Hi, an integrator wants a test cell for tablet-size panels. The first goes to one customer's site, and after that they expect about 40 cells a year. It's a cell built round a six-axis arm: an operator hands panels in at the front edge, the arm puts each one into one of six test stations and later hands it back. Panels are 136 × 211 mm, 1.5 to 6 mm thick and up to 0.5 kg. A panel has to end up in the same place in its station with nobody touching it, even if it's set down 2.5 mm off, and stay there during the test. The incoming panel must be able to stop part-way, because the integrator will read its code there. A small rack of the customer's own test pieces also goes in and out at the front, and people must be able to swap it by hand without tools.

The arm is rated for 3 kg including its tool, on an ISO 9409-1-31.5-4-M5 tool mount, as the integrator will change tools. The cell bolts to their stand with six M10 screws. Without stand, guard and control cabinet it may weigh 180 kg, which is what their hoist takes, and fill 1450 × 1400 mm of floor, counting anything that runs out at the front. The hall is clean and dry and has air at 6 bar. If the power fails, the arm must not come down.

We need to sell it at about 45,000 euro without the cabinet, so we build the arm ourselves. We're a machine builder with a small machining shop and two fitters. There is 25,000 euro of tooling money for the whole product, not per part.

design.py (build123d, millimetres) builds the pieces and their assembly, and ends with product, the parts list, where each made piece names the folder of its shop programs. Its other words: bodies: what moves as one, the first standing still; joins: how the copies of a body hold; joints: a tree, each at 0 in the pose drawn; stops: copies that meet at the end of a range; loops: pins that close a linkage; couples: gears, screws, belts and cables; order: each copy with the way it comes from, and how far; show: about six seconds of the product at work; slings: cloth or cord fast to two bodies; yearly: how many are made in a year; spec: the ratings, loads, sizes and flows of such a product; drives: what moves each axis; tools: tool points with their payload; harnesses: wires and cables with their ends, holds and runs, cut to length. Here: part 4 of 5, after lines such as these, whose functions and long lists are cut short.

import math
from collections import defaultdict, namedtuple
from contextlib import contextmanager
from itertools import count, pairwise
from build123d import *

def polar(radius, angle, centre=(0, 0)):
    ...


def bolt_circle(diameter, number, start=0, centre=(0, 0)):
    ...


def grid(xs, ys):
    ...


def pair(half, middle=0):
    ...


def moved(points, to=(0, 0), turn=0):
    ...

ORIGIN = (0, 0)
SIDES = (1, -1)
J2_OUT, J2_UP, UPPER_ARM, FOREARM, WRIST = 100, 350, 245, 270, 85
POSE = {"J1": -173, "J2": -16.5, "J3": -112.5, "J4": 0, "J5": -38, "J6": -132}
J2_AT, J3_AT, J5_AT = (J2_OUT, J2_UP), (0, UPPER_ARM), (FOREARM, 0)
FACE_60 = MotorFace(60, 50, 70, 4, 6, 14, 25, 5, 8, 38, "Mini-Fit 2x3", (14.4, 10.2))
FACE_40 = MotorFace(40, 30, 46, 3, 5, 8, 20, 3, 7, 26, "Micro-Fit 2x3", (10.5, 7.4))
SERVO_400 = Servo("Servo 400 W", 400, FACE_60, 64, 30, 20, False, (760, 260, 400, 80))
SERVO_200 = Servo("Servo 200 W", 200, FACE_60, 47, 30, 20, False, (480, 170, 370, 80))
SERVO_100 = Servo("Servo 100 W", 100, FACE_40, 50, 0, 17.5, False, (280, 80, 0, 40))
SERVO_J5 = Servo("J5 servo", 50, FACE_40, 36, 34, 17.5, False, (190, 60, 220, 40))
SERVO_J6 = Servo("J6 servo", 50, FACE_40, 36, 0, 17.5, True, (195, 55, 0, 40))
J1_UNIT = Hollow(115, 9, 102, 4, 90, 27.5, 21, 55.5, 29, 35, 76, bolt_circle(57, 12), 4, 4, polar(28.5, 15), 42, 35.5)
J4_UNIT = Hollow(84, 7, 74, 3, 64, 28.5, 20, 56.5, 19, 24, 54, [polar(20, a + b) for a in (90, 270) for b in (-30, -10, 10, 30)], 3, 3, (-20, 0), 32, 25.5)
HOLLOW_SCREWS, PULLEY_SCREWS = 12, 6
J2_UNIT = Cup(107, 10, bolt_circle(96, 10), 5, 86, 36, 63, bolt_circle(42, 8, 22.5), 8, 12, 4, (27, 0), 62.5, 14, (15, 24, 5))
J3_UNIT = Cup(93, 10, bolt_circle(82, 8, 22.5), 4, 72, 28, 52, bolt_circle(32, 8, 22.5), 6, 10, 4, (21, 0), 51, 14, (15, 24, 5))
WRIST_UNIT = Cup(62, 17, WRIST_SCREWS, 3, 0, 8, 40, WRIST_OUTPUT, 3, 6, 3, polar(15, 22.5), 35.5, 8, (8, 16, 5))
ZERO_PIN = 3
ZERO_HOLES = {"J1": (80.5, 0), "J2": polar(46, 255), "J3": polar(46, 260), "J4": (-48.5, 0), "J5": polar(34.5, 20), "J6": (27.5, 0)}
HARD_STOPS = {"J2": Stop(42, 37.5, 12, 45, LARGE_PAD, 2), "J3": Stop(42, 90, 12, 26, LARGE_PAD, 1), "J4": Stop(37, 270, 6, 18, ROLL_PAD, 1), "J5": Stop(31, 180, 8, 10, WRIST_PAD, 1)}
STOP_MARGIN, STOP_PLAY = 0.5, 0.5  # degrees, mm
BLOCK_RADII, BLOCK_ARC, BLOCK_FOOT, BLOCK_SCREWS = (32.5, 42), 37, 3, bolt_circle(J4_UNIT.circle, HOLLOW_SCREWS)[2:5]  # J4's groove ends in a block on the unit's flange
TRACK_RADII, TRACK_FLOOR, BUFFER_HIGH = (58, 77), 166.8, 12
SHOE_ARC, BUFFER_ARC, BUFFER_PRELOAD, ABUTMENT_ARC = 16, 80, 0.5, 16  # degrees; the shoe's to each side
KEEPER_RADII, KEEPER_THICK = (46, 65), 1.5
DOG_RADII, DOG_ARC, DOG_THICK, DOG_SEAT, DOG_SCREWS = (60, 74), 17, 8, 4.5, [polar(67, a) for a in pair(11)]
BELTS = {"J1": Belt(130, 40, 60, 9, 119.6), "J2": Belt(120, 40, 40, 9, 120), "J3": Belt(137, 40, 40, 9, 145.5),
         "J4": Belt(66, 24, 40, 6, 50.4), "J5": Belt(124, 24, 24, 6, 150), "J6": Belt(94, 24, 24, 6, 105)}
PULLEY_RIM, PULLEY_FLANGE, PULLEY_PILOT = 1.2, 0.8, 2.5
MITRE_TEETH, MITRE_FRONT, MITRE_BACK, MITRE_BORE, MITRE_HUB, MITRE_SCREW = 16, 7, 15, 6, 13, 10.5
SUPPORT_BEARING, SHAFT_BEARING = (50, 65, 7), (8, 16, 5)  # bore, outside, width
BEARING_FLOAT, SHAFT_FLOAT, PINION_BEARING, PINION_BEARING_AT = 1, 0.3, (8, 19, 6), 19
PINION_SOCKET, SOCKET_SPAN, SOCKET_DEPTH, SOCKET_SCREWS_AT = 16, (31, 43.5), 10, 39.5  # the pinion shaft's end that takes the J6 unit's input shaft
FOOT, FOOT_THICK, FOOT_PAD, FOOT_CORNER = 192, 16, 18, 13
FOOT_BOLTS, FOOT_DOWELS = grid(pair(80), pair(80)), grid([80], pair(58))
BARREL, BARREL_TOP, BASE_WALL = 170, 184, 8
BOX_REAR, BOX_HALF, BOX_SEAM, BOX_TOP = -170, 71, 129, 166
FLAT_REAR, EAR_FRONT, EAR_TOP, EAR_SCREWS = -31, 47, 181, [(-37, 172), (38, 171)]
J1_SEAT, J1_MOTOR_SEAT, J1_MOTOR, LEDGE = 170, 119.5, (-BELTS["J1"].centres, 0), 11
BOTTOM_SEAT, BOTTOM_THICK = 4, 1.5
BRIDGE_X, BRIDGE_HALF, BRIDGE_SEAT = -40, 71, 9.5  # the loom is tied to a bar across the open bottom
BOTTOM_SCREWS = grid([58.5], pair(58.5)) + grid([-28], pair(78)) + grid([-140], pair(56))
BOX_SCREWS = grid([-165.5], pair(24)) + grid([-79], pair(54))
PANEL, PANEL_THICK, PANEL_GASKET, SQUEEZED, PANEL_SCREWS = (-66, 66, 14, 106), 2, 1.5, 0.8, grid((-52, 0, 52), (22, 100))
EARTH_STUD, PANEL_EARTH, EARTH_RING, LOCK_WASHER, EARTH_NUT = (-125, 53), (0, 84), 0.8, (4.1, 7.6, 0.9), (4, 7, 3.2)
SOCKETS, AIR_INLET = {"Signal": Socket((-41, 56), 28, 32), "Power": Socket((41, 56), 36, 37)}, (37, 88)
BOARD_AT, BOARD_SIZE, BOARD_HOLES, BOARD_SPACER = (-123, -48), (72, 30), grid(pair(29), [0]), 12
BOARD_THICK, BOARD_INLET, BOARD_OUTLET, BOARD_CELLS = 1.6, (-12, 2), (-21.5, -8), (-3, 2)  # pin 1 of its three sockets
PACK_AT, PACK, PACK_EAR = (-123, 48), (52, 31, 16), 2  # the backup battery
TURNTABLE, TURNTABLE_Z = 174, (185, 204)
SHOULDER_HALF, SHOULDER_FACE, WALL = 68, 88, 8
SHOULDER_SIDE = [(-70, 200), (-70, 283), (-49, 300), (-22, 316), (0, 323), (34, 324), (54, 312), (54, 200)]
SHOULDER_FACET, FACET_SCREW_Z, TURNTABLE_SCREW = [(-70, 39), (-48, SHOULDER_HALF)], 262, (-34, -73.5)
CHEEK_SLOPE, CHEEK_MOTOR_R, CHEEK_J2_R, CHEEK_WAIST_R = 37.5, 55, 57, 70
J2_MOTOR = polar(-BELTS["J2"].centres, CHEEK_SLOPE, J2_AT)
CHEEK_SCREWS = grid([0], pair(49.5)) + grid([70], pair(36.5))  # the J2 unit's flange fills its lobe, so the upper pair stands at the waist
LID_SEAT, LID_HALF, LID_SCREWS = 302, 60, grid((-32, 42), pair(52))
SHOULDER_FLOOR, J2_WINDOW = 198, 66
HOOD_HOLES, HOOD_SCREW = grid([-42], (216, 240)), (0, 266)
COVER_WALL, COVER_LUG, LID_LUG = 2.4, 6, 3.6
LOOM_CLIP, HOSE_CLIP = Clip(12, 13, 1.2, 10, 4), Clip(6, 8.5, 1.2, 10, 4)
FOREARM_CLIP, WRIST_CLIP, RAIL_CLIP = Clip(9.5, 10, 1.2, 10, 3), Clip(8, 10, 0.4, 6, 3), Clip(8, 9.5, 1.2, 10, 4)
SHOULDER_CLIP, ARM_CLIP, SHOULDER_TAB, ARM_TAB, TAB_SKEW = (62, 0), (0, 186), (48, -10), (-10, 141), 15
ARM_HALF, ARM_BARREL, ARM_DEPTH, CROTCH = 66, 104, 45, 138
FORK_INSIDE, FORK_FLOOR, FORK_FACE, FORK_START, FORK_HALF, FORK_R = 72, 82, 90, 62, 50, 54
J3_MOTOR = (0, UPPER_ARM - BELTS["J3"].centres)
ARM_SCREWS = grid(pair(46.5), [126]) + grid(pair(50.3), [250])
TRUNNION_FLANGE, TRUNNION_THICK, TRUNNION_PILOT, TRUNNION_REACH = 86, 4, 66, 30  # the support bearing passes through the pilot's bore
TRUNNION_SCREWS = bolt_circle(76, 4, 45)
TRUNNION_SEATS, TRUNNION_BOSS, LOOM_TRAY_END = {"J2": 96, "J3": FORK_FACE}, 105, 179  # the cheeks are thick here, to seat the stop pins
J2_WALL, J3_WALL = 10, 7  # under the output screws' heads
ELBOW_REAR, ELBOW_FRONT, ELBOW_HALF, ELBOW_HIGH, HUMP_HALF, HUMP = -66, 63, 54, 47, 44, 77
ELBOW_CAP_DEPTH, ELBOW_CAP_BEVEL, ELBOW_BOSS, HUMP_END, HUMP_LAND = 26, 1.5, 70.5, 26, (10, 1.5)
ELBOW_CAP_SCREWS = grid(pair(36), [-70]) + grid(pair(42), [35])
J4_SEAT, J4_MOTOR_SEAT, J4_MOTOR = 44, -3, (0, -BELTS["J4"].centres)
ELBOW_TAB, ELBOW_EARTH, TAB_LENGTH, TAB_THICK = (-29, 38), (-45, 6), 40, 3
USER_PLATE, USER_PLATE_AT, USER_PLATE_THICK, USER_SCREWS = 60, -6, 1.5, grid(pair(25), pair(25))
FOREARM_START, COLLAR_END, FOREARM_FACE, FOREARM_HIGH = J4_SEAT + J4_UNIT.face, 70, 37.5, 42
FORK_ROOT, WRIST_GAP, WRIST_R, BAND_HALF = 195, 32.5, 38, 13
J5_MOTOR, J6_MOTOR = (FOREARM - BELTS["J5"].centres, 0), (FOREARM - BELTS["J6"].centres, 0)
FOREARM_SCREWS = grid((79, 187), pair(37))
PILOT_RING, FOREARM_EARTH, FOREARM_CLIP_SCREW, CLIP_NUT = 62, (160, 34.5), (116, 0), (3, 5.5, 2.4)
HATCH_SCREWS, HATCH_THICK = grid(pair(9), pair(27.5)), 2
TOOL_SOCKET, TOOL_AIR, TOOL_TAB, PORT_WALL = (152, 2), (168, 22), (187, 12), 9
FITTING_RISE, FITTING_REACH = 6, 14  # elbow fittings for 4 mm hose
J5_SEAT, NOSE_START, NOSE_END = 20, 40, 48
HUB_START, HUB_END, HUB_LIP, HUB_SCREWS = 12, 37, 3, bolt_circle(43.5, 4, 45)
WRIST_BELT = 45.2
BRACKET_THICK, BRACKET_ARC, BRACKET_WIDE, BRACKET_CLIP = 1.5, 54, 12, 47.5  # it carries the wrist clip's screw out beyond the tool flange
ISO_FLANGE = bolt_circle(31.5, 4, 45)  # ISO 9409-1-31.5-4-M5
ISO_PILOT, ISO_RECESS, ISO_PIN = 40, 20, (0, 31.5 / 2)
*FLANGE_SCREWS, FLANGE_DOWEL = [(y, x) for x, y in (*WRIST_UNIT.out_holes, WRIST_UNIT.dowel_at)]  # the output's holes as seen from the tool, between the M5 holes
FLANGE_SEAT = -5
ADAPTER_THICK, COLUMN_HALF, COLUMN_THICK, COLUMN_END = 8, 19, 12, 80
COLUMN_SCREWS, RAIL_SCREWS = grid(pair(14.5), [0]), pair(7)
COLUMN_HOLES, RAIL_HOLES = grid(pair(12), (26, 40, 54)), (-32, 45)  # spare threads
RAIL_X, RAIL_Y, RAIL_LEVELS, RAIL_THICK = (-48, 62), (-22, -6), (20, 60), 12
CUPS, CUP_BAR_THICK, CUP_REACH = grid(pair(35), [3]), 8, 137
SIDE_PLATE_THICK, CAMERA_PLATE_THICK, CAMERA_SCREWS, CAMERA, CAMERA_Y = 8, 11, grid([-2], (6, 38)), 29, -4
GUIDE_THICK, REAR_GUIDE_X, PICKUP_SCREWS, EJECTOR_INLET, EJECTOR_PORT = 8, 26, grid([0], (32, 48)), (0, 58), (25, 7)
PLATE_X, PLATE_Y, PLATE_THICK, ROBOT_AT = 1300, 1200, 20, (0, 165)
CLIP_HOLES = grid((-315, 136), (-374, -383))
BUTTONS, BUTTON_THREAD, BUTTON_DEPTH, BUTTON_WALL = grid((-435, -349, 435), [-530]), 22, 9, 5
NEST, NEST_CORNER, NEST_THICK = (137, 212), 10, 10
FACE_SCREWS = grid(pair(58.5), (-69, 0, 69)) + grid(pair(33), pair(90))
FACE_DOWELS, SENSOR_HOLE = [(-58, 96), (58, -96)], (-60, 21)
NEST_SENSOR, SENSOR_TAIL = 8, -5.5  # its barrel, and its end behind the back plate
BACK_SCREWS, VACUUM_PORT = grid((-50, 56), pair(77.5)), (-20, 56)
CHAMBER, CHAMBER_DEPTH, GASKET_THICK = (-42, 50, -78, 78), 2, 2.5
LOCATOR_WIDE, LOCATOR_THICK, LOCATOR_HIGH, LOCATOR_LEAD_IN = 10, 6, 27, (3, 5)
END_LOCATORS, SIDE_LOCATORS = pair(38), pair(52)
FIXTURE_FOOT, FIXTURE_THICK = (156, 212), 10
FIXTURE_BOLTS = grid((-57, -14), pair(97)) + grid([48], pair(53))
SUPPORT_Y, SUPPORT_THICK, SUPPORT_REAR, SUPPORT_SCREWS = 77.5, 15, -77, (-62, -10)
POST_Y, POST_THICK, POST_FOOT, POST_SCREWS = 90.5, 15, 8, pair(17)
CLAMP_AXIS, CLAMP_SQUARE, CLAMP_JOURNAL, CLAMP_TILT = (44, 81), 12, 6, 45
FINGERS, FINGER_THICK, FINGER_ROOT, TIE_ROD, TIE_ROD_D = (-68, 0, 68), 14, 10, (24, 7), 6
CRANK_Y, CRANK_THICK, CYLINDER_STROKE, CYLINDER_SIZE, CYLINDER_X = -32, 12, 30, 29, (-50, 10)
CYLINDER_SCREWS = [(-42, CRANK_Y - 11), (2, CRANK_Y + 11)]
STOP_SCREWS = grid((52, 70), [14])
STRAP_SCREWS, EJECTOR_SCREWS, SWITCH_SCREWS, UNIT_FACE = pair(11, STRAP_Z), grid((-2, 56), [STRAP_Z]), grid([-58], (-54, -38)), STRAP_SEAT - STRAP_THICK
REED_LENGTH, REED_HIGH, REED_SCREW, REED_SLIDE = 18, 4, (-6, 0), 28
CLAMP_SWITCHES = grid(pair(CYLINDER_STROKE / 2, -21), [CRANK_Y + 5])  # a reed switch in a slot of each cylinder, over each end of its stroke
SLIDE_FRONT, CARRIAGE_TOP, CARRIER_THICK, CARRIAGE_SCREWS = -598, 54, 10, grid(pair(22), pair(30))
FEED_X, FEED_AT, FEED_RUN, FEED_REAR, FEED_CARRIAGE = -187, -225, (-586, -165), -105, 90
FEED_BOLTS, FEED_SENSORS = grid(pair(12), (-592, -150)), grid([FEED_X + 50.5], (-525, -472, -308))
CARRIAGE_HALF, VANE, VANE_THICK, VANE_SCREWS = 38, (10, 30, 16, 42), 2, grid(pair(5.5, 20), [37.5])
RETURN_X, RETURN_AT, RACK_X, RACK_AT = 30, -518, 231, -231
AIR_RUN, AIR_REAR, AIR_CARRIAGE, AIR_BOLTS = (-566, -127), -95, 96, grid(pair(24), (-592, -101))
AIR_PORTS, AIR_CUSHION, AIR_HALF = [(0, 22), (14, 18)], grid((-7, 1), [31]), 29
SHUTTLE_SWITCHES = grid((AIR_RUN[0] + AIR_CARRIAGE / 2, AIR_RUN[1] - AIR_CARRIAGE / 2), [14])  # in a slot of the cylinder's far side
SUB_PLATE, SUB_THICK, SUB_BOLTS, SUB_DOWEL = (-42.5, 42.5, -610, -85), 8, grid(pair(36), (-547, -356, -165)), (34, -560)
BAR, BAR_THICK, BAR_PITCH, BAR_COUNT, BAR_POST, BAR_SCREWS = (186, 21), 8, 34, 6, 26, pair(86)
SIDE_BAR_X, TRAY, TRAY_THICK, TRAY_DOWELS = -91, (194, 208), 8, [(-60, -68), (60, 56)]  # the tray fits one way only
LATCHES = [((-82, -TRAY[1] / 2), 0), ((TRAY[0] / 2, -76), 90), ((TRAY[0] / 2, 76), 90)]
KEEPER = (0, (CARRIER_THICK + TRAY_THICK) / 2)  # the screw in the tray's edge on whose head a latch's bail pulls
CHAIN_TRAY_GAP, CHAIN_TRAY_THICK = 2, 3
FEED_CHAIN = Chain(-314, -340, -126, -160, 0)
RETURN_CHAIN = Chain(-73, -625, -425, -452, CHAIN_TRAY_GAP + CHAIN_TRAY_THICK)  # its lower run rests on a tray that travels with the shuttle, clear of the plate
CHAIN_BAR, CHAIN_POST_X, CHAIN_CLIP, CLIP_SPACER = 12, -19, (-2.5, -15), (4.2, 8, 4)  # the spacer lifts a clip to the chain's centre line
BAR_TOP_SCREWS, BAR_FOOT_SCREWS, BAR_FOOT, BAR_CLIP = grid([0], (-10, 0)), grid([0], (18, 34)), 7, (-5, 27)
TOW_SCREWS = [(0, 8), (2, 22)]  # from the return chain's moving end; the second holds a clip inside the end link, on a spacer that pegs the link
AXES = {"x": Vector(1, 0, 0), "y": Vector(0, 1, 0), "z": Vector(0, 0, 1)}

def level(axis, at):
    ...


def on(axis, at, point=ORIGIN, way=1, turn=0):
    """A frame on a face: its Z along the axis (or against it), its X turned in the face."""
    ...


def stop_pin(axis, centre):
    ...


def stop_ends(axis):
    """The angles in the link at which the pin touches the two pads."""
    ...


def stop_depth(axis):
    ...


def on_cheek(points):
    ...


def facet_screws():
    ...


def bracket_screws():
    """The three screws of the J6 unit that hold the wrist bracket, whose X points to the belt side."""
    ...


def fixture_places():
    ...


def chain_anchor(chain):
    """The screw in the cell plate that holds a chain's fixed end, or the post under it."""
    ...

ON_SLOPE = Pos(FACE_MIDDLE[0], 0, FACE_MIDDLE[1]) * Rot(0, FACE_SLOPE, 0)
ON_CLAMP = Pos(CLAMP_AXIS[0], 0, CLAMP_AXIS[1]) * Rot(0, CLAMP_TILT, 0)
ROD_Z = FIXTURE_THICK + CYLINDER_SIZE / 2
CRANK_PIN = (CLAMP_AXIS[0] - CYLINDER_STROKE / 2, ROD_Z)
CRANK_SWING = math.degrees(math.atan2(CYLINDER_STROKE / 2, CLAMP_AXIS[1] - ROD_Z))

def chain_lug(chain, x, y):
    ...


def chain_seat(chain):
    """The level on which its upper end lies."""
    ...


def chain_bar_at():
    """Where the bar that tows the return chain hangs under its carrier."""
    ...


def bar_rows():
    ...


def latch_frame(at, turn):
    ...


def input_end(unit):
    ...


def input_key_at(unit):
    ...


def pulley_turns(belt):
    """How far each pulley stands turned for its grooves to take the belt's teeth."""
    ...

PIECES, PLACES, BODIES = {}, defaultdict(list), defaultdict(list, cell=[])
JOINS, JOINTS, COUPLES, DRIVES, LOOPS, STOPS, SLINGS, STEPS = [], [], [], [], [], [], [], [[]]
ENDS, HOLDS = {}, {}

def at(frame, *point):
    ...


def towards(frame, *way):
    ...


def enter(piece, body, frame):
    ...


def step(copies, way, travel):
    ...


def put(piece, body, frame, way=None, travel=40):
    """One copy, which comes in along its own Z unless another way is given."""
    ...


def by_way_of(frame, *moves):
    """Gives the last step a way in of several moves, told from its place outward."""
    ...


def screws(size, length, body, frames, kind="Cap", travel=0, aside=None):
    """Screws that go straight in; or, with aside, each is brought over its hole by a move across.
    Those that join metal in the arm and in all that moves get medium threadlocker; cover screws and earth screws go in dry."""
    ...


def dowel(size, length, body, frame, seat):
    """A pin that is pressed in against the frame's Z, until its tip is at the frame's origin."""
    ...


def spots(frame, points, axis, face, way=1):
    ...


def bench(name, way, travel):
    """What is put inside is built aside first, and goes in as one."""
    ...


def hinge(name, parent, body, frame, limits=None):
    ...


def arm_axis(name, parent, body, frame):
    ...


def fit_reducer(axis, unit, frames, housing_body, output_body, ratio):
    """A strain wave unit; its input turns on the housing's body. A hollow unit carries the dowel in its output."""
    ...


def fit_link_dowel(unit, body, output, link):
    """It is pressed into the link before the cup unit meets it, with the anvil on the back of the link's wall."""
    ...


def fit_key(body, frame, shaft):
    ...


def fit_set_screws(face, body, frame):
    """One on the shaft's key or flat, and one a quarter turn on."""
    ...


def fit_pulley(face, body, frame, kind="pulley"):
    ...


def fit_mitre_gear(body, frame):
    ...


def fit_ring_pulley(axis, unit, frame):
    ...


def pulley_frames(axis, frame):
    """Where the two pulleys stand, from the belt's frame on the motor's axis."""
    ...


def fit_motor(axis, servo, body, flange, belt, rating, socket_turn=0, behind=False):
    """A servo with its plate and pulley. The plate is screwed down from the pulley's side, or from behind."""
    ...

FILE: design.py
def fit_belt(axis, body, frame, motor_pulley, driven_pulley, driven=None):
    belt = enter(f"{axis} belt", body, frame)
    STEPS[-1].append({"put": [belt], "in_place": "wound"})  # hooked round the driven pulley, slid onto the open end of the motor's with the plate slack, then tensioned
    COUPLES.append({"follows": f"{axis} rotor", "drive": driven or f"{axis} input", "between": [motor_pulley, driven_pulley], "belt": belt})


def fit_bearing(kind, frame, outer_body, inner_body, seat, way=None, on_shaft=False):
    """It is pressed by one ring, into a bore or onto a shaft. Gives the other ring."""
    rings = step([enter(f"{kind} bearing outer", outer_body, frame), enter(f"{kind} bearing inner", inner_body, frame)], way or towards(frame), 30)
    JOINS.append([rings[on_shaft], seat, "press"])
    return rings[not on_shaft]


def fit_seal(axis, body, frame, seat):
    JOINS.append([put(f"{axis} seal", body, frame, towards(frame, 0, 0, -1), 30), seat, "press"])


def fit_pads(axis, body, link, across, face, seat):
    """Each is glued by its back alone, which a blow only presses. Those at one end lie upside down."""
    stop, side = HARD_STOPS[axis], math.copysign(1, face)
    for touch, way in zip(stop_ends(axis), (-1, 1)):
        up = way * round(level(across, 0).z_dir.dot(AXES[across]))
        for layer in range(stop.layers, 0, -1):
            frame = link * on(across, face - (side * (layer - 0.5) + up / 2) * stop.pad.high, ORIGIN, up, touch)
            JOINS.append([put(stop.pad.name, body, frame, towards(link * on(across, 0, way=side))), seat, "glue"])


def fit_stop_pin(axis, body, frame, across, face, centre=ORIGIN):
    """Its tip stands just off the floor of the groove that is cut into face."""
    side = math.copysign(1, face)
    place = frame * on(across, face - side * (stop_depth(axis) - STOP_PLAY), stop_pin(axis, centre), side)
    JOINS.append([put(f"{axis} stop pin", body, place, towards(place, 0, 0, -1 if axis == "J4" else 1), 50), f"{body.capitalize()}-1", "glue"])


def fit_trunnion(body, link_body, frame):
    """The support bearing is pressed on it first. Its outer ring floats in the link, which the unit's own bearing locates."""
    with bench(f"trunnion of the {link_body}", towards(frame), 40):
        trunnion = put("Trunnion", body, frame)
        fit_bearing("Support", frame * Pos(0, 0, -TRUNNION_REACH - SUPPORT_BEARING[2]), link_body, body, trunnion, towards(frame, 0, 0, -1), on_shaft=True)
    screws(4, 12, body, spots(frame, TRUNNION_SCREWS, "z", TRUNNION_THICK))


def fit_earth(name, body, frame, out):
    """A screw of its own for one earth wire, on bare, machined metal."""
    put("Earth lock washer", body, frame * Pos(0, 0, EARTH_RING))
    screws(4, 8, body, [frame * Pos(0, 0, EARTH_RING + LOCK_WASHER[2])], "Button")
    ENDS[f"{name} earth"] = end(BODIES[body][-1], "ring M4", frame, (0, 0, 0), (*out, 0), row=towards(frame))


def fit_tab(body, frame):
    tab = put("Tie tab", body, frame)
    screws(4, 8, body, [frame * Pos(0, 0, TAB_THICK)], "Button")
    return tab


def end(copy, by, frame, point, out, **more):
    return {"on": copy, "by": by, "at": at(frame, *point), "out": towards(frame, *out), **more}


def fit_elbow(name, body, frame):
    """Its ring seals on a milled face; on the forearm's cast faces it gets thread sealant."""
    ENDS[name] = end(put("Elbow fitting", body, frame, travel=20), "fitting", frame, (FITTING_REACH, 0, FITTING_RISE), (1, 0, 0))


def clip_hold(copy, clip, frame):
    return {"by": copy, "at": at(frame, 0, 0, clip.bore / 2 + clip.band), "along": towards(frame, 0, 1, 0)}


def fit_clip(name, body, frame, piece="Loom clip", length=8, way=None):
    clip = {"Loom clip": LOOM_CLIP, "Hose clip": HOSE_CLIP, "Wrist clip": WRIST_CLIP, "Rail clip": RAIL_CLIP}[piece]
    HOLDS[name] = clip_hold(put(piece, body, frame, way, 30 if way else 12), clip, frame)
    screws(clip.screw, length, body, [frame * Pos(clip.reach, 0, 2 * clip.band)], "Button")


def fit_raised_clip(name, body, screw, length=12, way=None):
    put("Clip spacer", body, screw, travel=20)
    fit_clip(name, body, screw * Pos(0, 0, CLIP_SPACER[2]) * BESIDE_SCREW, "Hose clip", length, way)


def fit_switches(name, frames, lead, out):
    """Each slides in from its end of the cylinder's slot, and its set screw draws it up under the slot's lips."""
    for number, frame, side in zip(count(1), frames, SIDES):
        ENDS[f"{name} switch {number}"] = end(put("Reed switch", "cell", frame), "lead", frame, lead, out)
        by_way_of(frame, (-side * REED_SLIDE, 0, 0), (0, 0, 30))
    screws(3, REED_HIGH, "cell", [frame * Pos(*REED_SCREW) for frame in frames], "Set")


def fit_cover(piece, body, frame, size, points, aside=None):
    STEPS[-1].append({"put": [enter(piece, body, frame)], "path": [towards(frame, 0, 0, 17), aside] * bool(aside) + [towards(frame, 0, 0, 40)]})
    screws(size, 12, body, spots(frame, points, "z", COVER_LUG))


# The links' frames
ON_PLATE = Pos(0, 0, PLATE_THICK)
BASE = ON_PLATE * Pos(*ROBOT_AT) * Rot(0, 0, -90)
SHOULDER = BASE * Rot(0, 0, POSE["J1"])
ARM = SHOULDER * Pos(J2_OUT, 0, J2_UP) * Rot(0, POSE["J2"], 0)
ELBOW = ARM * Pos(0, 0, UPPER_ARM) * Rot(0, POSE["J3"] - 90, 0)
FORE = ELBOW * Rot(POSE["J4"], 0, 0)
HAND = FORE * Pos(FOREARM, 0, 0) * Rot(0, POSE["J5"], 0)
TOOL = HAND * Pos(WRIST, 0, 0) * Rot(0, 90, 0) * Rot(0, 0, POSE["J6"])
BESIDE_SCREW = Pos(HOSE_CLIP.reach, 0, 0) * Rot(0, 0, 180)
UP, DOWN = [0, 0, 1], [0, 0, -1]


def ring_belt_level(axis, unit, seat):
    return seat + input_end(unit) + PULLEY_PILOT - BELTS[axis].width / 2 - PULLEY_RIM


def build_base():
    unit, seat, track = J1_UNIT, BASE * Pos(0, 0, J1_SEAT), BASE * on("z", TRACK_FLOOR, turn=180)
    belt = BASE * on("z", ring_belt_level("J1", unit, J1_SEAT), J1_MOTOR)
    put("Base", "cell", BASE)
    put("Stop shoe", "cell", track)
    for side in SIDES:  # greased, and pushed in between the shoe and the track's end
        put("Waist buffer", "cell", track * Rot(0, 0, side * (SHOE_ARC + BUFFER_ARC / 2)))
    fit_reducer("J1", unit, (seat, SHOULDER * Pos(0, 0, J1_SEAT), seat * Rot(0, 0, pulley_turns(BELTS["J1"])[1])), "cell", "shoulder", -80)
    put("Keeper ring", "cell", seat * Pos(0, 0, unit.thick))
    screws(4, 20, "cell", spots(seat, bolt_circle(unit.circle, HOLLOW_SCREWS), "z", unit.thick + KEEPER_THICK))
    ring = fit_ring_pulley("J1", unit, pulley_frames("J1", belt)[1])
    fit_belt("J1", "cell", belt, fit_motor("J1", SERVO_400, "cell", BASE * on("z", J1_MOTOR_SEAT, J1_MOTOR), belt, (63, 137, 250)), ring)
    bridge = BASE * Pos(BRIDGE_X, 0, BRIDGE_SEAT - TAB_THICK)
    put("Loom bridge", "cell", bridge, DOWN)
    screws(4, 10, "cell", spots(bridge, grid([0], pair(BRIDGE_HALF)), "z", 0, -1), "Button")
    fit_on_spacers("Battery board", BOARD_AT, BOARD_THICK)
    fit_earth("base", "cell", BASE * on("z", J1_MOTOR_SEAT, EARTH_STUD), (-1, -0.5))


def fit_on_spacers(piece, point, thick):
    frame = BASE * on("z", J1_MOTOR_SEAT + BOARD_SPACER, point)
    step([enter("Board spacer", "cell", spot) for spot in spots(frame, BOARD_HOLES, "z", -BOARD_SPACER)], UP, 40)
    put(piece, "cell", frame)
    screws(3, 20, "cell", spots(frame, BOARD_HOLES, "z", thick))


def close_base():
    """Once the loom lies in it. The sockets take their contacts while the connector plate is held off."""
    outside, rearward = BOX_REAR - SQUEEZED * PANEL_GASKET - PANEL_THICK, towards(BASE, -1, 0, 0)
    stud = BASE * on("x", outside + PANEL_THICK, PANEL_EARTH)
    put("Connector gasket", "cell", BASE * on("x", BOX_REAR - PANEL_GASKET), rearward)
    with bench("connector plate", rearward, 40):
        put("Connector plate", "cell", BASE * on("x", outside))
        for name, socket in SOCKETS.items():
            put(f"{name} socket", "cell", BASE * on("x", outside, socket.at, -1))
            put(f"{name} socket nut", "cell", BASE * on("x", outside + PANEL_THICK, socket.at))
        put("Air inlet", "cell", BASE * on("x", outside, AIR_INLET, -1))
        put("Thin nut", "cell", BASE * on("x", outside + PANEL_THICK, AIR_INLET))
        screws(4, 12, "cell", [BASE * on("x", outside, PANEL_EARTH, -1)], "Button")  # an earth stud: one nut fixes it, the second holds the wire's ring
        ENDS["plate earth"] = end(BODIES["cell"][-1], "ring M4", stud, (0, 0, LOCK_WASHER[2] + EARTH_NUT[2]), (0, -1, 0), row=towards(stud))
        put("Earth lock washer", "cell", stud)
        for height in (0, EARTH_NUT[2] + EARTH_RING):
            put("Earth nut", "cell", stud * Pos(0, 0, LOCK_WASHER[2] + height))
    screws(4, 8, "cell", spots(BASE, PANEL_SCREWS, "x", outside, -1), "Button")
    put("Bottom plate", "cell", BASE * Pos(0, 0, BOTTOM_SEAT - BOTTOM_THICK), DOWN)
    screws(3, 6, "cell", spots(BASE, BOTTOM_SCREWS, "z", BOTTOM_SEAT - BOTTOM_THICK, -1), "Button")
    fit_on_spacers("Battery pack", PACK_AT, PACK_EAR)


def build_shoulder():
    arm_axis("J1", "cell", "shoulder", BASE * Pos(0, 0, J1_SEAT))
    underside = SHOULDER * Pos(0, 0, TURNTABLE_Z[0])
    with bench("shoulder", UP, 40):
        shoulder = put("Shoulder", "shoulder", SHOULDER)
        fit_seal("J1", "shoulder", underside, shoulder)
        put("Stop dog", "shoulder", underside, DOWN)
        screws(4, 10, "shoulder", spots(underside, DOG_SCREWS, "z", DOG_SEAT, -1))
    screws(4, 12, "shoulder", spots(SHOULDER, J1_UNIT.out_holes, "z", SHOULDER_FLOOR), travel=150)
    JOINS.append([put("Waist liner", "shoulder", SHOULDER * Pos(0, 0, SHOULDER_FLOOR + 1), travel=220), shoulder, "snap"])


def build_pitch_joint(axis, unit, parent, frame, centre, face, piece, link, half, wall, way, ratio):
    """J2 or J3: the link slides into the fork and the unit comes through one cheek. Its output screws go straight in through the other, and then the trunnion."""
    body, seat, output = piece.lower(), frame * on("y", face, centre), link * on("y", face)
    arm_axis(axis, parent, body, link * on("y", 0))
    with bench(body, way, 150):
        casting = put(piece, body, link)
        fit_link_dowel(unit, body, output, casting)
        fit_seal(axis, body, link * on("y", half, way=-1), casting)
        fit_pads(axis, body, link, "y", -half, casting)
    fit_stop_pin(axis, parent, frame, "y", -half, centre)
    motor, turn = {"J2": (J2_MOTOR, CHEEK_SLOPE), "J3": (J3_MOTOR, 90)}[axis]
    belt = frame * on("y", face + unit.thick + unit.screw + 5.5, motor, turn=turn)
    wheel = pulley_frames(axis, belt)[1]
    shaft = Pos(seat.position - wheel.position) * wheel
    generator = fit_reducer(axis, unit, (seat, output, shaft), parent, body, ratio)[2]
    screws(unit.screw, 20 if unit is J2_UNIT else 18, parent, spots(seat, unit.holes, "z", unit.thick))
    screws(unit.out_screw, 20 if unit is J2_UNIT else 16, body, spots(link, unit.out_holes, "y", face - unit.face - wall, -1), travel=170)
    fit_trunnion(parent, body, frame * on("y", -TRUNNION_SEATS[axis], centre, -1, HARD_STOPS[axis].angle))
    fit_key(f"{axis} input", shaft * Pos(0, 0, input_key_at(unit)), generator)
    return belt, fit_pulley(FACE_60, f"{axis} input", wheel)


def build_upper_arm():
    belt, driven = build_pitch_joint("J2", J2_UNIT, "shoulder", SHOULDER, J2_AT, SHOULDER_FACE, "Upper arm", ARM, ARM_HALF, J2_WALL, UP, -160)
    fit_belt("J2", "shoulder", belt, fit_motor("J2", SERVO_400, "shoulder", SHOULDER * on("y", SHOULDER_FACE, J2_MOTOR), belt, (67, 176, 187), 180), driven)
    fit_tab("shoulder", SHOULDER * on("y", -SHOULDER_FACE, on_cheek([SHOULDER_TAB])[0], -1, CHEEK_SLOPE + 180 - TAB_SKEW))
    fit_clip("cheek clip", "shoulder", SHOULDER * on("y", -TRUNNION_SEATS["J2"], on_cheek([SHOULDER_CLIP])[0], -1, CHEEK_SLOPE + 90))

def build_elbow():
    belt, driven = build_pitch_joint("J3", J3_UNIT, "upper arm", ARM, J3_AT, FORK_FLOOR, "Elbow", ELBOW, ELBOW_BOSS, J3_WALL, towards(ARM), -100)
    fit_belt("J3", "upper arm", belt, fit_motor("J3", SERVO_200, "upper arm", ARM * on("y", FORK_FLOOR, J3_MOTOR, turn=90), belt, (40, 82, 250), 180), driven)
    fit_tab("upper arm", ARM * on("y", -FORK_FLOOR, ARM_TAB, -1, TAB_SKEW - 90))
    fit_clip("arm clip", "upper arm", ARM * on("y", -FORK_FACE, ARM_CLIP, -1))
    unit, seat = J4_UNIT, ELBOW * on("x", J4_SEAT)
    belt = ELBOW * on("x", ring_belt_level("J4", unit, J4_SEAT), J4_MOTOR, turn=90)
    wheel = pulley_frames("J4", belt)[1]
    arm_axis("J4", "elbow", "forearm", seat)
    fit_reducer("J4", unit, (seat, FORE * on("x", J4_SEAT), Pos(seat.position - wheel.position) * wheel), "elbow", "forearm", -50)
    screws(3, 14, "elbow", spots(seat, [point for point in bolt_circle(unit.circle, HOLLOW_SCREWS) if point not in BLOCK_SCREWS], "z", unit.thick), travel=60)
    with bench("J4 stop", towards(seat), 40):
        fit_pads("J4", "elbow", ELBOW, "x", ELBOW_FRONT, put("Stop block", "elbow", seat * Pos(0, 0, unit.thick)))
    screws(3, 16, "elbow", spots(seat, BLOCK_SCREWS, "z", unit.thick + BLOCK_FOOT), travel=60)
    ring = fit_ring_pulley("J4", unit, wheel)
    flange = ELBOW * on("x", J4_MOTOR_SEAT - FACE_40.plate, J4_MOTOR, turn=90)
    fit_belt("J4", "elbow", belt, fit_motor("J4", SERVO_100, "elbow", flange, belt, (16, 34, 412), 90, behind=True), ring)
    fit_tab("elbow", ELBOW * on("x", ELBOW_REAR, ELBOW_TAB, -1, -90))
    fit_earth("elbow", "elbow", ELBOW * on("x", ELBOW_REAR, ELBOW_EARTH, -1, -90), (1, 0))
    plate = ELBOW * on("z", -HUMP, (USER_PLATE_AT, 0), -1)
    put("User plate", "elbow", plate)
    screws(3, 6, "elbow", spots(plate, USER_SCREWS, "z", USER_PLATE_THICK), "Button")


def build_forearm():
    with bench("forearm", towards(FORE, 1, 0, 0), 40):
        put("Forearm", "forearm", FORE)
        fit_stop_pin("J4", "forearm", FORE, "x", ELBOW_FRONT)
    screws(3, 10, "forearm", spots(FORE, J4_UNIT.out_holes, "x", COLLAR_END), travel=270)
    JOINS.append([put("Forearm liner", "forearm", FORE * on("x", COLLAR_END), travel=320), "Forearm-1", "snap"])
    put("Tool socket", "forearm", FORE * on("z", FOREARM_HIGH, TOOL_SOCKET))
    put("Thin nut", "forearm", FORE * on("z", FOREARM_HIGH - PORT_WALL, TOOL_SOCKET, -1))
    by_way_of(FORE, (0, 0, -28), (12, 0, 0), (0, 70, 0))
    fit_elbow("forearm air", "forearm", FORE * on("z", FOREARM_HIGH - PORT_WALL, TOOL_AIR, -1, 180))
    by_way_of(FORE, (0, 0, -28), (0, 70, 0))
    fit_elbow("tool air", "forearm", FORE * on("z", FOREARM_HIGH, TOOL_AIR, turn=50))
    fit_tab("forearm", FORE * on("z", FOREARM_HIGH, TOOL_TAB, turn=85))
    fit_earth("forearm", "forearm", FORE * on("y", FOREARM_FACE, FOREARM_EARTH), (0, 1))


def close_forearm():
    """Once the loom is threaded, and before the wrist stands in the driver's way."""
    hatch, under_screw = FORE * on("x", FORK_ROOT), FORE * on("z", FOREARM_HIGH - PORT_WALL, FOREARM_CLIP_SCREW, -1, -90)
    seat, through_window = under_screw * Pos(-FOREARM_CLIP.reach, 0, 0), ((0, 0, -20), (0, 70, 0))
    clip = put("Forearm clip", "forearm", seat)
    by_way_of(FORE, *through_window)
    screws(3, 16, "forearm", spots(FORE, [FOREARM_CLIP_SCREW], "z", FOREARM_HIGH), "Button")
    HOLDS["forearm clip"] = clip_hold(clip, FOREARM_CLIP, seat) | {"after": put("Clip nut", "forearm", under_screw * Pos(0, 0, 2 * FOREARM_CLIP.band))}
    by_way_of(FORE, *through_window)
    put("Forearm hatch", "forearm", hatch)
    by_way_of(FORE, (2, 0, 0), (0, 0, -90))
    screws(3, 8, "forearm", spots(hatch, HATCH_SCREWS, "z", HATCH_THICK), "Button", 140)


def build_wrist():
    unit, seat, across = WRIST_UNIT, FORE * on("y", J5_SEAT, J5_AT), HAND * on("y", 0, way=-1)
    j5_output, j6_output = HAND * on("y", J5_SEAT), TOOL * on("z", NOSE_END + unit.thick - WRIST, way=-1, turn=90)
    j5_belt, j6_belt = FORE * on("y", WRIST_BELT, J5_MOTOR), FORE * on("y", -WRIST_BELT, J6_MOTOR, -1)
    j5_wheel, j6_wheel = pulley_frames("J5", j5_belt)[1], pulley_frames("J6", j6_belt)[1]
    arm_axis("J5", "forearm", "wrist", HAND * on("y", 0))
    arm_axis("J6", "wrist", "tool", TOOL)
    fit_seal("J5", "forearm", FORE * on("y", J5_SEAT - 1, J5_AT, -1), "Forearm-1")
    with bench("wrist", towards(HAND, 1, 0, 0), 90):
        housing = put("Wrist housing", "wrist", HAND)
        fit_pads("J5", "wrist", HAND, "y", BAND_HALF, housing)
        put("Grease nipple", "wrist", HAND * on("x", 0.5 - WRIST_R, way=-1))
        dowel(ZERO_PIN, 8, "wrist", HAND * on("x", NOSE_END - 4, moved([ZERO_HOLES["J6"]], turn=90)[0]), housing)  # clocks the J6 unit by its mastering hole
    fit_link_dowel(unit, "wrist", j5_output, housing)  # it would not pass between the cheeks: a C-frame press reaches in through their two empty bores
    fit_stop_pin("J5", "forearm", FORE, "y", BAND_HALF, J5_AT)
    fit_reducer("J5", unit, (seat, j5_output, Pos(seat.position - j5_wheel.position) * j5_wheel), "forearm", "wrist", -80)
    screws(3, 22, "forearm", spots(seat, unit.holes, "z", unit.thick))
    screws(3, 8, "wrist", spots(HAND, unit.out_holes, "y", J5_SEAT - unit.face - 4, -1))
    nose, outward, inward = HAND * on("x", NOSE_END + unit.thick, way=-1, turn=90), towards(TOOL), towards(TOOL, 0, 0, -1)
    apex = HAND * on("x", 0, turn=180 / MITRE_TEETH - pulley_turns(BELTS["J6"])[1] - POSE["J5"])
    with bench("J6 unit", outward, 60):
        frames = nose, j6_output, apex * on("z", NOSE_END + unit.thick, way=-1)
        fit_reducer("J6", unit, frames, "wrist", "tool", 50)
        with bench("pinion", inward, 20):
            shaft = put("Pinion shaft", "J6 input", apex)
            fit_bearing("Pinion", apex * Pos(0, 0, PINION_BEARING_AT), "wrist", "J6 input", shaft, inward, on_shaft=True)
            pinion = fit_mitre_gear("J6 input", apex)
        fit_set_screws(FACE_40, "J6 input", apex * Pos(0, 0, SOCKET_SCREWS_AT))
    bracket = HAND * on("x", NOSE_END + unit.thick)
    screws(3, 22, "wrist", spots(bracket, moved(bracket_screws(), turn=180), "z", 0), travel=60)
    put("Wrist bracket", "wrist", bracket)
    screws(3, 25, "wrist", spots(bracket, bracket_screws(), "z", BRACKET_THICK), "Button", 60)
    with bench("wrist hub", towards(across), 50):
        hub = put("Wrist hub", "wrist", across)
        fit_bearing("Support", across * Pos(0, 0, HUB_END - HUB_LIP - SUPPORT_BEARING[2]), "forearm", "wrist", hub, towards(across, 0, 0, -1), on_shaft=True)
        ring = fit_bearing("Shaft", across * Pos(0, 0, MITRE_BACK), "wrist", "cross shaft", hub, towards(across, 0, 0, -1))
        with bench("cross shaft", towards(across), 40):  # it slides into the hub and that ring by hand, so no force crosses a ball
            cross = put("Cross shaft", "cross shaft", j6_wheel * Pos(0, 0, -WRIST_BELT))
            fit_bearing("Shaft", across * Pos(0, 0, HUB_END - SHAFT_BEARING[2]), "wrist", "cross shaft", cross, on_shaft=True)
        JOINS.append([ring, cross, "glue"])  # retaining compound; the shaft's shoulder and the gear hold the ring between them
        gear = fit_mitre_gear("cross shaft", PLACES["Cross shaft"][0])
    screws(3, 30, "wrist", spots(across, HUB_SCREWS, "z", HUB_END))
    hinge("cross shaft", "wrist", "cross shaft", across)
    COUPLES.append({"follows": "cross shaft", "drive": "J6 input", "ratio": 1, "between": [gear, pinion]})
    driven = fit_pulley(FACE_40, "cross shaft", j6_wheel)
    fit_belt("J6", "forearm", j6_belt, fit_motor("J6", SERVO_J6, "forearm", FORE * on("y", -FOREARM_FACE, J6_MOTOR, -1), j6_belt, (5.3, 16, 660)), driven, "cross shaft")
    driven = fit_pulley(FACE_40, "J5 input", j5_wheel)
    fit_belt("J5", "forearm", j5_belt, fit_motor("J5", SERVO_J5, "forearm", FORE * on("y", FOREARM_FACE, J5_MOTOR), j5_belt, (7.8, 23, 412), 180), driven)
    with bench("tool flange", outward, 40):
        fit_link_dowel(unit, "tool", j6_output, put("Tool flange", "tool", TOOL))
    screws(unit.out_screw, 12, "tool", spots(TOOL, FLANGE_SCREWS, "z", FLANGE_SEAT), travel=50)


def close_covers():
    put("Shoulder lid", "shoulder", SHOULDER)
    by_way_of(SHOULDER, (0, 0, 8), (-130, 0, 0))
    screws(4, 10, "shoulder", spots(SHOULDER, LID_SCREWS, "z", LID_SEAT + LID_LUG))
    by_way_of(SHOULDER, (0, 0, 30), (-130, 0, 0))
    put("Box cover", "cell", BASE)
    by_way_of(BASE, (0, 0, 18), (-10, 0, 0), (0, 0, 10), (-120, 0, 0))
    screws(3, 12, "cell", spots(BASE, BOX_SCREWS, "z", BOX_SEAM + COVER_LUG), travel=50)
    screws(5, 8, "shoulder", spots(SHOULDER, [TURNTABLE_SCREW], "z", TURNTABLE_Z[1] + 0.37))
    screws(5, 8, "shoulder", spots(SHOULDER, [HOOD_SCREW], "x", SHOULDER_SIDE[0][0], -1))
    for side, facet in zip(SIDES, facet_screws()):  # these screws close the threads for transport brackets
        screws(5, 8, "cell", spots(BASE, EAR_SCREWS, "y", side * (BARREL / 2 + 1), side))
        screws(4, 8, "shoulder", [SHOULDER * facet], "Button")
        fit_cover("Shoulder cover", "shoulder", SHOULDER * on("y", side * SHOULDER_FACE, J2_MOTOR, side, CHEEK_SLOPE), 4, CHEEK_SCREWS)
        fit_cover("Arm cover", "upper arm", ARM * on("y", side * FORK_FACE, ORIGIN, side, 90), 3, moved(ARM_SCREWS, turn=-90))
        fit_cover("Forearm cover", "forearm", FORE * on("y", side * FOREARM_FACE, ORIGIN, side), 3, FOREARM_SCREWS, towards(FORE, 15, 0, -15))
    put("Elbow cap", "elbow", ELBOW, towards(ELBOW, -1, 0, 0))
    screws(4, 12, "elbow", spots(ELBOW, ELBOW_CAP_SCREWS, "x", ELBOW_REAR - COVER_LUG, -1))


def build_gripper():
    rail_middle, back = sum(RAIL_Y) / 2, towards(TOOL, 0, 0, -1)
    with bench("tool column", towards(TOOL), 20):
        put("Tool column", "tool", TOOL)
        adapter = put("Tool adapter", "tool", TOOL, back)
        screws(4, 10, "tool", spots(TOOL, COLUMN_SCREWS, "z", 4.5, -1))
        dowel(5, 12, "tool", TOOL * on("z", 7, ISO_PIN, -1), adapter)
    screws(5, 16, "tool", spots(TOOL, ISO_FLANGE, "z", ADAPTER_THICK), travel=95)
    side = TOOL * on("x", RAIL_X[1])
    camera = TOOL * Pos(RAIL_X[1] + SIDE_PLATE_THICK + CAMERA_PLATE_THICK, 0, 0)
    with bench("camera frame", towards(TOOL, 0, -1, 0), 15):
        put("Side plate", "tool", side)
        step([enter("Tool rail", "tool", TOOL * Pos(0, 0, z)) for z in RAIL_LEVELS], towards(side, 0, 0, -1), 20)
        screws(4, 12, "tool", spots(side, grid([rail_middle], RAIL_LEVELS), "z", 3.5))
        put("Camera plate", "tool", side * Pos(0, 0, SIDE_PLATE_THICK))
        put("Camera", "tool", camera, towards(side))
        screws(3, 25, "tool", spots(side, CAMERA_SCREWS, "z", 0, -1))
        put("Lens", "tool", camera * Pos(CAMERA / 2, CAMERA_Y, 46))
        sensor = side * on("y", 78, (6, SIDE_PLATE_THICK / 2))
        put("Panel sensor", "tool", sensor)
        screws(3, 25, "tool", [sensor * Pos(0, 0, 19)])
        for guide in (on("x", RAIL_X[0], (rail_middle, RAIL_LEVELS[1]), -1, 90), on("y", RAIL_Y[0], (REAR_GUIDE_X, RAIL_LEVELS[1]), -1, 90)):
            put("Edge guide", "tool", TOOL * guide)
            screws(4, 16, "tool", [TOOL * guide * Pos(0, 0, GUIDE_THICK)])
    screws(4, 20, "tool", spots(TOOL, grid(RAIL_SCREWS, RAIL_LEVELS), "y", RAIL_Y[0] + 4.5, -1))
    ejector = TOOL * on("y", COLUMN_THICK / 2, turn=180)
    put("Pickup ejector", "tool", ejector)
    screws(3, 16, "tool", spots(ejector, PICKUP_SCREWS, "z", 10))
    fit_elbow("ejector air", "tool", ejector * on("z", 14, EJECTOR_INLET, turn=-160))
    bar = TOOL * Pos(0, 0, COLUMN_END)
    with bench("cups", towards(TOOL), 30):
        put("Cup bar", "tool", bar)
        for point in CUPS:
            with bench(f"stem {len(PLACES['Cup stem']) + 1}", towards(TOOL), 40):
                put("Cup stem", "tool", bar * Pos(*point))
                put("Thin nut", "tool", bar * Pos(*point, CUP_BAR_THICK), back)
            put("Thin nut", "tool", bar * on("z", 0, point, -1))
            put("Suction cup", "tool", TOOL * Pos(*point, CUP_REACH - 18))
    screws(4, 16, "tool", spots(bar, COLUMN_SCREWS, "z", CUP_BAR_THICK))


def clip_gripper_lines():
    """Once they are laid. Each clip is opened, put round them and shut by a screw of its own."""
    for name, body, frame, length in (("wrist clip", "wrist", PLACES["Wrist bracket"][0] * Pos(BRACKET_CLIP - WRIST_CLIP.reach, 0, BRACKET_THICK), 4),
                                      ("rail clip", "tool", TOOL * on("y", RAIL_Y[1], (RAIL_HOLES[1] + RAIL_CLIP.reach, RAIL_LEVELS[0]), turn=180), 8)):
        fit_clip(name, body, frame, name.capitalize(), length)
        HOLDS[name]["after"] = BODIES[body][-1]


def build_vacuum_plate(name, body, frame, side_locators):
    edges = [(0, NEST[1], END_LOCATORS), (180, NEST[1], END_LOCATORS), *[(turn, NEST[0], places) for turn, places in side_locators]]
    with bench(f"back plate of {name}", towards(frame), 40):
        put("Back plate", body, frame)
        fit_elbow(name, body, frame * on("z", 0, VACUUM_PORT, -1, 0 if body == "cell" else 180))
        ENDS[f"{name} sensor"] = end(put("Nest sensor", body, frame * Pos(*SENSOR_HOLE), towards(frame, 0, 0, -1)), "lead", frame, (*SENSOR_HOLE, SENSOR_TAIL), DOWN)
        screws(3, 4, body, [frame * on("x", SENSOR_HOLE[0] - NEST_SENSOR / 2 - 4, (SENSOR_HOLE[1], NEST_THICK / 2), -1)], "Set")
        for turn, across, places in edges:
            seats = spots(frame * Rot(0, 0, turn), grid(places, [NEST_THICK / 2]), "y", -across / 2, -1)
            step([enter("Edge locator", body, seat) for seat in seats], towards(seats[0]), 10)
            screws(3, 12, body, [seat * Pos(0, 0, LOCATOR_THICK) for seat in seats], "Button")
    screws(4, 12, body, spots(frame, BACK_SCREWS, "z", 5))
    put("Vacuum gasket", body, frame * Pos(0, 0, NEST_THICK - CHAMBER_DEPTH))
    put("Face plate", body, frame * Pos(0, 0, NEST_THICK))
    screws(4, 12, body, spots(frame, FACE_SCREWS, "z", NEST_THICK + 5))


def build_fixture(number, frame):
    clamp, piston, shaft = f"clamp {number}", f"piston {number}", frame * ON_CLAMP
    along, rearward, back = towards(frame, 0, 1, 0), towards(frame, -1, 0, 0), towards(frame, 0, -1, 0)
    with bench(f"fixture {number}", UP, 30):
        put("Fixture foot", "cell", frame)
        step([enter("Fixture support", "cell", frame * Pos(0, y, 0)) for y in pair(SUPPORT_Y)], UP, 20)
        screws(5, 12, "cell", spots(frame, grid(SUPPORT_SCREWS, pair(SUPPORT_Y)), "z", 6, -1))
        put("Clamp stop", "cell", frame)
        screws(4, 12, "cell", spots(frame, STOP_SCREWS, "z", 5, -1))
    screws(5, 16, "cell", spots(frame, FIXTURE_BOLTS, "z", 4), travel=40)
    cylinder = step([enter("Clamp cylinder", "cell", frame), enter("Clamp piston", piston, frame)], UP, 40)
    screws(3, 35, "cell", spots(frame, CYLINDER_SCREWS, "z", FIXTURE_THICK + CYLINDER_SIZE))
    fit_switches(clamp, spots(frame, CLAMP_SWITCHES, "z", FIXTURE_THICK + CYLINDER_SIZE), (5, 0, 0), (0, 0.7, 0.7))
    put("Vacuum switch", "cell", frame)
    screws(3, 8, "cell", spots(frame, SWITCH_SCREWS, "z", FIXTURE_THICK + 2))
    build_vacuum_plate(f"face {number}", "cell", frame * ON_SLOPE, [(90, SIDE_LOCATORS)])
    put("Rear strap", "cell", frame * on("x", UNIT_FACE), rearward)
    screws(4, 12, "cell", spots(frame, grid([SUPPORT_Y], STRAP_SCREWS), "x", UNIT_FACE + 4.5, -1))
    put("Vacuum unit", "cell", frame, rearward)
    screws(3, 16, "cell", spots(frame, EJECTOR_SCREWS, "x", UNIT_FACE - 13, -1))
    with bench(clamp, towards(frame * Rot(0, CRANK_SWING, 0)), 15):
        put("Clamp shaft", clamp, shaft)
        put("Clamp crank", clamp, frame * on("y", CRANK_Y, CLAMP_AXIS, -1, -90 - CRANK_SWING), back, 80)
        screws(4, 6, clamp, [shaft * Pos(0, CRANK_Y, CLAMP_SQUARE / 2 + 6)], "Set")
        fingers = step([enter("Clamp finger", clamp, shaft * Pos(0, y, 0)) for y in FINGERS], towards(shaft), 20)
        screws(4, 16, clamp, spots(shaft, grid([0], FINGERS), "z", CLAMP_SQUARE / 2 + FINGER_ROOT - 2))
        rod = put("Tie rod", clamp, shaft * Pos(TIE_ROD[0], 0, TIE_ROD[1]), along, 160)
        JOINS.extend([rod, finger, "glue"] for finger in fingers)
        for side in SIDES:
            with bench(f"post {len(PLACES['Clamp post']) + 1}", towards(frame, 0, side, 0), 20):
                post = put("Clamp post", "cell", frame * Pos(CLAMP_AXIS[0], side * POST_Y, FIXTURE_THICK))
                JOINS.append([put("Clamp bush", "cell", frame * on("y", side * (POST_Y - POST_THICK / 2), CLAMP_AXIS, side)), post, "press"])
    screws(4, 16, "cell", spots(frame * Pos(CLAMP_AXIS[0], 0, 0), grid(POST_SCREWS, pair(POST_Y)), "z", FIXTURE_THICK + POST_FOOT))
    JOINTS.append({"name": piston, "type": "slide", "on": "cell", "moves": piston, "at": at(frame, 0, CRANK_Y, ROD_Z), "axis": towards(frame, 1, 0, 0), "range": [0, CYLINDER_STROKE]})
    hinge(clamp, "cell", clamp, frame * on("y", 0, CLAMP_AXIS, -1))
    LOOPS.append({"between": [clamp, piston], "type": "slot", "at": at(frame, CRANK_PIN[0], CRANK_Y, ROD_Z), "axis": along, "along": towards(frame * Rot(0, CRANK_SWING, 0))})
    STOPS.extend({"joint": piston, "at": end, "between": cylinder[::-1]} for end in (0, CYLINDER_STROKE))
    DRIVES.append({"joint": piston, "by": cylinder, "rated": 100, "peak": 121, "speed": 60})


def build_shuttle(name, frame, place, slide, run, length, piece, rating):
    """The slide joint of a shuttle, and its carrier. Gives the frame on top of the carrier."""
    travel = [run[0] + length / 2 - place, run[1] - length / 2 - place]
    JOINTS.append({"name": name, "type": "slide", "on": "cell", "moves": name, "at": at(frame, 0, place, 30), "axis": [0, 1, 0], "range": travel})
    STOPS.extend({"joint": name, "at": end, "between": slide[1::-1]} for end in travel)
    DRIVES.append({"joint": name, "by": slide[:2], **dict(zip(("rated", "peak", "speed"), rating))})
    top = frame * Pos(0, place, CARRIAGE_TOP)
    put(piece, name, top)
    screws(5, 10, name, spots(top, CARRIAGE_SCREWS, "z", 4))
    return top * Pos(0, 0, CARRIER_THICK)


def build_air_shuttle(name, x, place, piece):
    frame = ON_PLATE * Pos(x, 0, 0)
    put("Sub plate", "cell", frame)
    screws(5, 12, "cell", spots(frame, SUB_BOLTS, "z", 2.5))
    slide = step([enter("Air slide", "cell", frame), enter("Air carriage", name, frame * Pos(0, place, 0))], UP, 40)
    screws(5, 30, "cell", spots(frame, AIR_BOLTS, "z", 31))
    fit_switches(slide[0], spots(frame, SHUTTLE_SWITCHES, "x", -AIR_HALF, -1), (0, 0, 0), UP)
    return build_shuttle(name, frame, place, slide, AIR_RUN, AIR_CARRIAGE, piece, (150, 188, 400))


def fit_bar(body, frame):
    step([enter("Bar post", body, frame * Rot(0, 0, turn) * Pos(BAR_SCREWS[1], 0, 0)) for turn in (0, 180)], UP, 40)
    put("Rack bar", body, frame * Pos(0, 0, BAR_POST))
    screws(4, 35, body, spots(frame, grid(BAR_SCREWS, [0]), "z", BAR_POST + 3))


def fit_chain(piece, body, chain, upper_body):
    SLINGS.append([put(piece, "cell", ON_PLATE * Pos(chain.x, 0, chain.floor), [-1, 0, 0] if chain is FEED_CHAIN else [0, 1, 0], 240), "cell", body])
    lug = ON_PLATE * Pos(*chain_lug(chain, 0, 0), chain_seat(chain))
    screws(4, 10, upper_body, [lug * Pos(0, 0, 2)], "Button")
    fit_raised_clip(f"{body} upper", upper_body, lug * Pos(*CHAIN_CLIP))

def build_shuttles():
    frame = ON_PLATE * Pos(FEED_X, 0, 0)
    slide = step([enter("Feed slide", "cell", frame), enter("Feed carriage", "feed", frame * Pos(0, FEED_AT, 0)), enter("Feed motor", "cell", frame * Pos(0, FEED_REAR, 0))], UP, 40)
    screws(5, 30, "cell", spots(frame, FEED_BOLTS, "z", 20))
    vane, sensors = frame * on("x", CARRIAGE_HALF, (FEED_AT, 0)), spots(ON_PLATE, FEED_SENSORS, "z", 0)
    put("Sensor vane", "feed", vane)
    screws(3, 6, "feed", spots(vane, VANE_SCREWS, "z", VANE_THICK), "Button")
    step([enter("Slot sensor", "cell", sensor) for sensor in sensors], UP, 40)
    screws(4, 12, "cell", [sensor * Pos(0, 0, 4) for sensor in sensors])
    top = build_shuttle("feed", frame, FEED_AT, slide, FEED_RUN, FEED_CARRIAGE, "Feed carrier", (170, 500, 500))
    fit_chain("Feed chain", "feed", FEED_CHAIN, "feed")
    screws(4, 10, "cell", spots(ON_PLATE, [chain_anchor(FEED_CHAIN)], "z", 2), "Button", 20)
    fit_raised_clip("feed lower", "cell", ON_PLATE * Pos(*CLIP_HOLES[0]))
    build_vacuum_plate("feed nest", "feed", top, [(90, SIDE_LOCATORS), (-90, SIDE_LOCATORS[1:])])
    fit_bar("feed", top * Pos(SIDE_BAR_X, 0, 0) * Rot(0, 0, 90))
    top = build_air_shuttle("return", RETURN_X, RETURN_AT, "Return carrier")
    bar = ON_PLATE * Pos(RETURN_X, RETURN_AT) * Pos(*chain_bar_at())
    tow = ON_PLATE * Pos(RETURN_CHAIN.x, RETURN_CHAIN.lower, RETURN_CHAIN.floor)
    with bench("chain tray", [-1, 0, 0], 20):
        put("Chain tray", "return", tow * Pos(0, 0, -CHAIN_TRAY_THICK))
        put("Chain bar", "return", bar)
        screws(4, 10, "return", spots(bar, BAR_FOOT_SCREWS, "z", RETURN_CHAIN.floor + BAR_FOOT))
        fit_clip("return bar", "return", bar * on("x", CHAIN_BAR / 2, BAR_CLIP, turn=-90) * BESIDE_SCREW, "Hose clip")
    screws(4, 16, "return", spots(top, moved(BAR_TOP_SCREWS, chain_bar_at()), "z", 0))
    put("Chain post", "cell", ON_PLATE * Pos(*chain_lug(RETURN_CHAIN, 0, 0)))
    screws(4, 12, "cell", spots(ON_PLATE, [chain_anchor(RETURN_CHAIN)], "z", 6))
    fit_chain("Return chain", "return", RETURN_CHAIN, "cell")
    fit_raised_clip("return lower", "return", tow * on("z", 0, TOW_SCREWS[1], turn=180), 10, [0, -1, 0])
    screws(4, 5, "return", spots(tow, TOW_SCREWS[:1], "z", 2), "Button", 20)
    build_vacuum_plate("return nest", "return", top, [(90, SIDE_LOCATORS), (-90, SIDE_LOCATORS[1:])])
    top = build_air_shuttle("rack", RACK_X, RACK_AT, "Rack carrier")
    for point in TRAY_DOWELS:
        JOINS.append([put("Locating pin", "rack", top * Pos(*point)), "Rack carrier-1", "press"])
    seats = [top * Pos(0, 0, -CARRIER_THICK) * latch_frame(*latch) for latch in LATCHES]
    with bench("rack tray", UP, 40):
        put("Rack tray", "rack", top)
        for seat in seats:
            screws(3, 5, "rack", [seat * Pos(*KEEPER)])
        for y in bar_rows():
            fit_bar("rack", top * Pos(0, y, TRAY_THICK))
    for seat in seats:
        put("Toggle latch", "rack", seat, travel=15)
        screws(3, 8, "rack", [seat * Pos(0, 0, 2)])


def build_cell():
    with bench("plate", UP, 40):
        plate = put("Cell plate", "cell", Location())
        for point in FOOT_DOWELS:
            dowel(6, 24, "cell", BASE * Pos(*point, -12), plate)
        for point in BUTTONS:
            put("Start button", "cell", ON_PLATE * Pos(*point))
            put("Button nut", "cell", ON_PLATE * on("z", -BUTTON_WALL, point, -1))
    build_shuttles()
    for number, station in enumerate(STATIONS, 1):
        build_fixture(number, station)
    with bench("arm", UP, 60):
        for build in (build_base, build_shoulder, build_upper_arm, build_elbow, close_base, build_forearm, close_forearm, build_wrist, close_covers):
            build()
    screws(8, 35, "cell", spots(BASE, FOOT_BOLTS, "z", FOOT_PAD), aside=[towards(BASE, 0, y, 0) for _, y in FOOT_BOLTS])
    build_gripper()
    clip_gripper_lines()


STATIONS = [ON_PLATE * Pos(*point) * Rot(0, 0, turn) for point, turn in fixture_places()]
build_cell()


# Wiring. The controller stands in its own cabinet, with six servo amplifiers and the two-channel stop circuit that cuts them and drops the brakes.
# It holds the breakers of all these supplies, and a 3 kVA backup supply on which the arm parks if the mains fail. The stand and the interlocked guard round the cell are the user's
#   200 V three-phase from each amplifier, power socket (13 A a contact): J1 and J2 2.6 A, J3 1.5 A, J4 0.9 A, J5 and J6 0.6 A; wires and plugs bear three times that as a peak
#   24 V from the brake outputs, power socket: J1, J2, J3 0.33 A and J5 0.26 A
#   earth, power socket: a wire to each motor, and one each to a screw of its own on the base, the connector plate, the elbow and the forearm (0.04 ohm); wrist and gripper carry 24 V only
#   5 V 0.45 A, signal socket, through the battery board's fuse to the six encoders
#   3.6 V from the battery pack keeps their turn counts: 3.3 V behind the board's diode, and 600 days without power at 60 uA each; an encoder reports a low battery with its data
#   each encoder and the tool socket have a screened cable of twisted pairs in a 600 V jacket; each screen goes on through a pin of the signal socket
#   24 V 0.4 A, the ejector's valve and switch and the camera's data pair, signal socket, to the tool socket on the forearm; the panel sensor triggers the camera
#   air at 5 bar from the inlet beside the sockets to the ejector
#   the arm's two looms part under the upper arm's cover; a new J4 belt goes over these plugs once they are drawn back through the J3 trunnion
#   from the PLC under the plate: the feed servo's power (200 V 0.9 A) and encoder, air for two rodless cylinders, vacuum for two nests, 24 V 0.3 A and air for each fixture
#   to the PLC's 24 V inputs: three slot sensors, three start buttons, six vacuum switches, eight nest sensors and sixteen reed switches, one at each end of each cylinder;
#   the two shuttle nests' vacuum switches sit on their ejectors in the stand. The arm lays a panel down only once a reed switch reports the station open or the shuttle arrived,
#   and takes one out of a station only once its clamp is reported open
ENCODER_RAILS = {"+5V": "red", "GND": "black", "VBAT": "orange"}
ENCODER_NETS = ENCODER_RAILS | {"DATA+": "blue", "DATA-": "violet", "SCREEN": "grey"}
MOTOR_WIRES = {"J1": (18, 2.6, 0.33), "J2": (18, 2.6, 0.33), "J3": (20, 1.5, 0.33), "J4": (24, 0.9, 0), "J5": (26, 0.6, 0.26), "J6": (26, 0.6, 0)}  # AWG, amps, brake amps
TOOL_NETS = {"+24V": "brown", "0V": "blue", "SUCK": "white", "HELD": "black", "DATA+": "violet", "DATA-": "pink", "SCREEN": "grey"}
PLUG_TAILS = {"power pair": (35, 35), "signal pair": (41, 38), "air union": (49, 49)}  # of the lower loom and of the upper one
BEYOND_PLUGS = ("J4", "J5", "J6", "elbow", "forearm", "tool")
HOSE = {"kind": "grey PU hose", "d": 4}
CONTROL_CABLE = {"kind": "grey 4x0.14 control cable", "d": 4,
                 "cores": [["SUCK", "1", "1", "brown", 0.1], ["BLOW", "2", "2", "white", 0.1], ["0V", "3", "3", "blue", 0.3], ["CLAMP", "4", "4", "black", 0.1]]}
SENSOR_CABLE = {"kind": "grey 3x0.08 flex sensor cable", "d": 3, "cores": [["+24V", "1", "1", "brown", 0.05], ["OUT", "2", "2", "black", 0.01], ["0V", "3", "3", "blue", 0.05]]}


def way(frame, *points):
    return [at(frame, *point) for point in points]


def tie(copy, frame, point, along):
    return {"tie": copy, "at": at(frame, *point), "along": towards(frame, *along)}


def tab_tie(number, height, skew=0):
    return tie(f"Tie tab-{number}", PLACES["Tie tab"][number - 1], (TAB_LENGTH - 2, 0, height), (*polar(1, skew), 0))
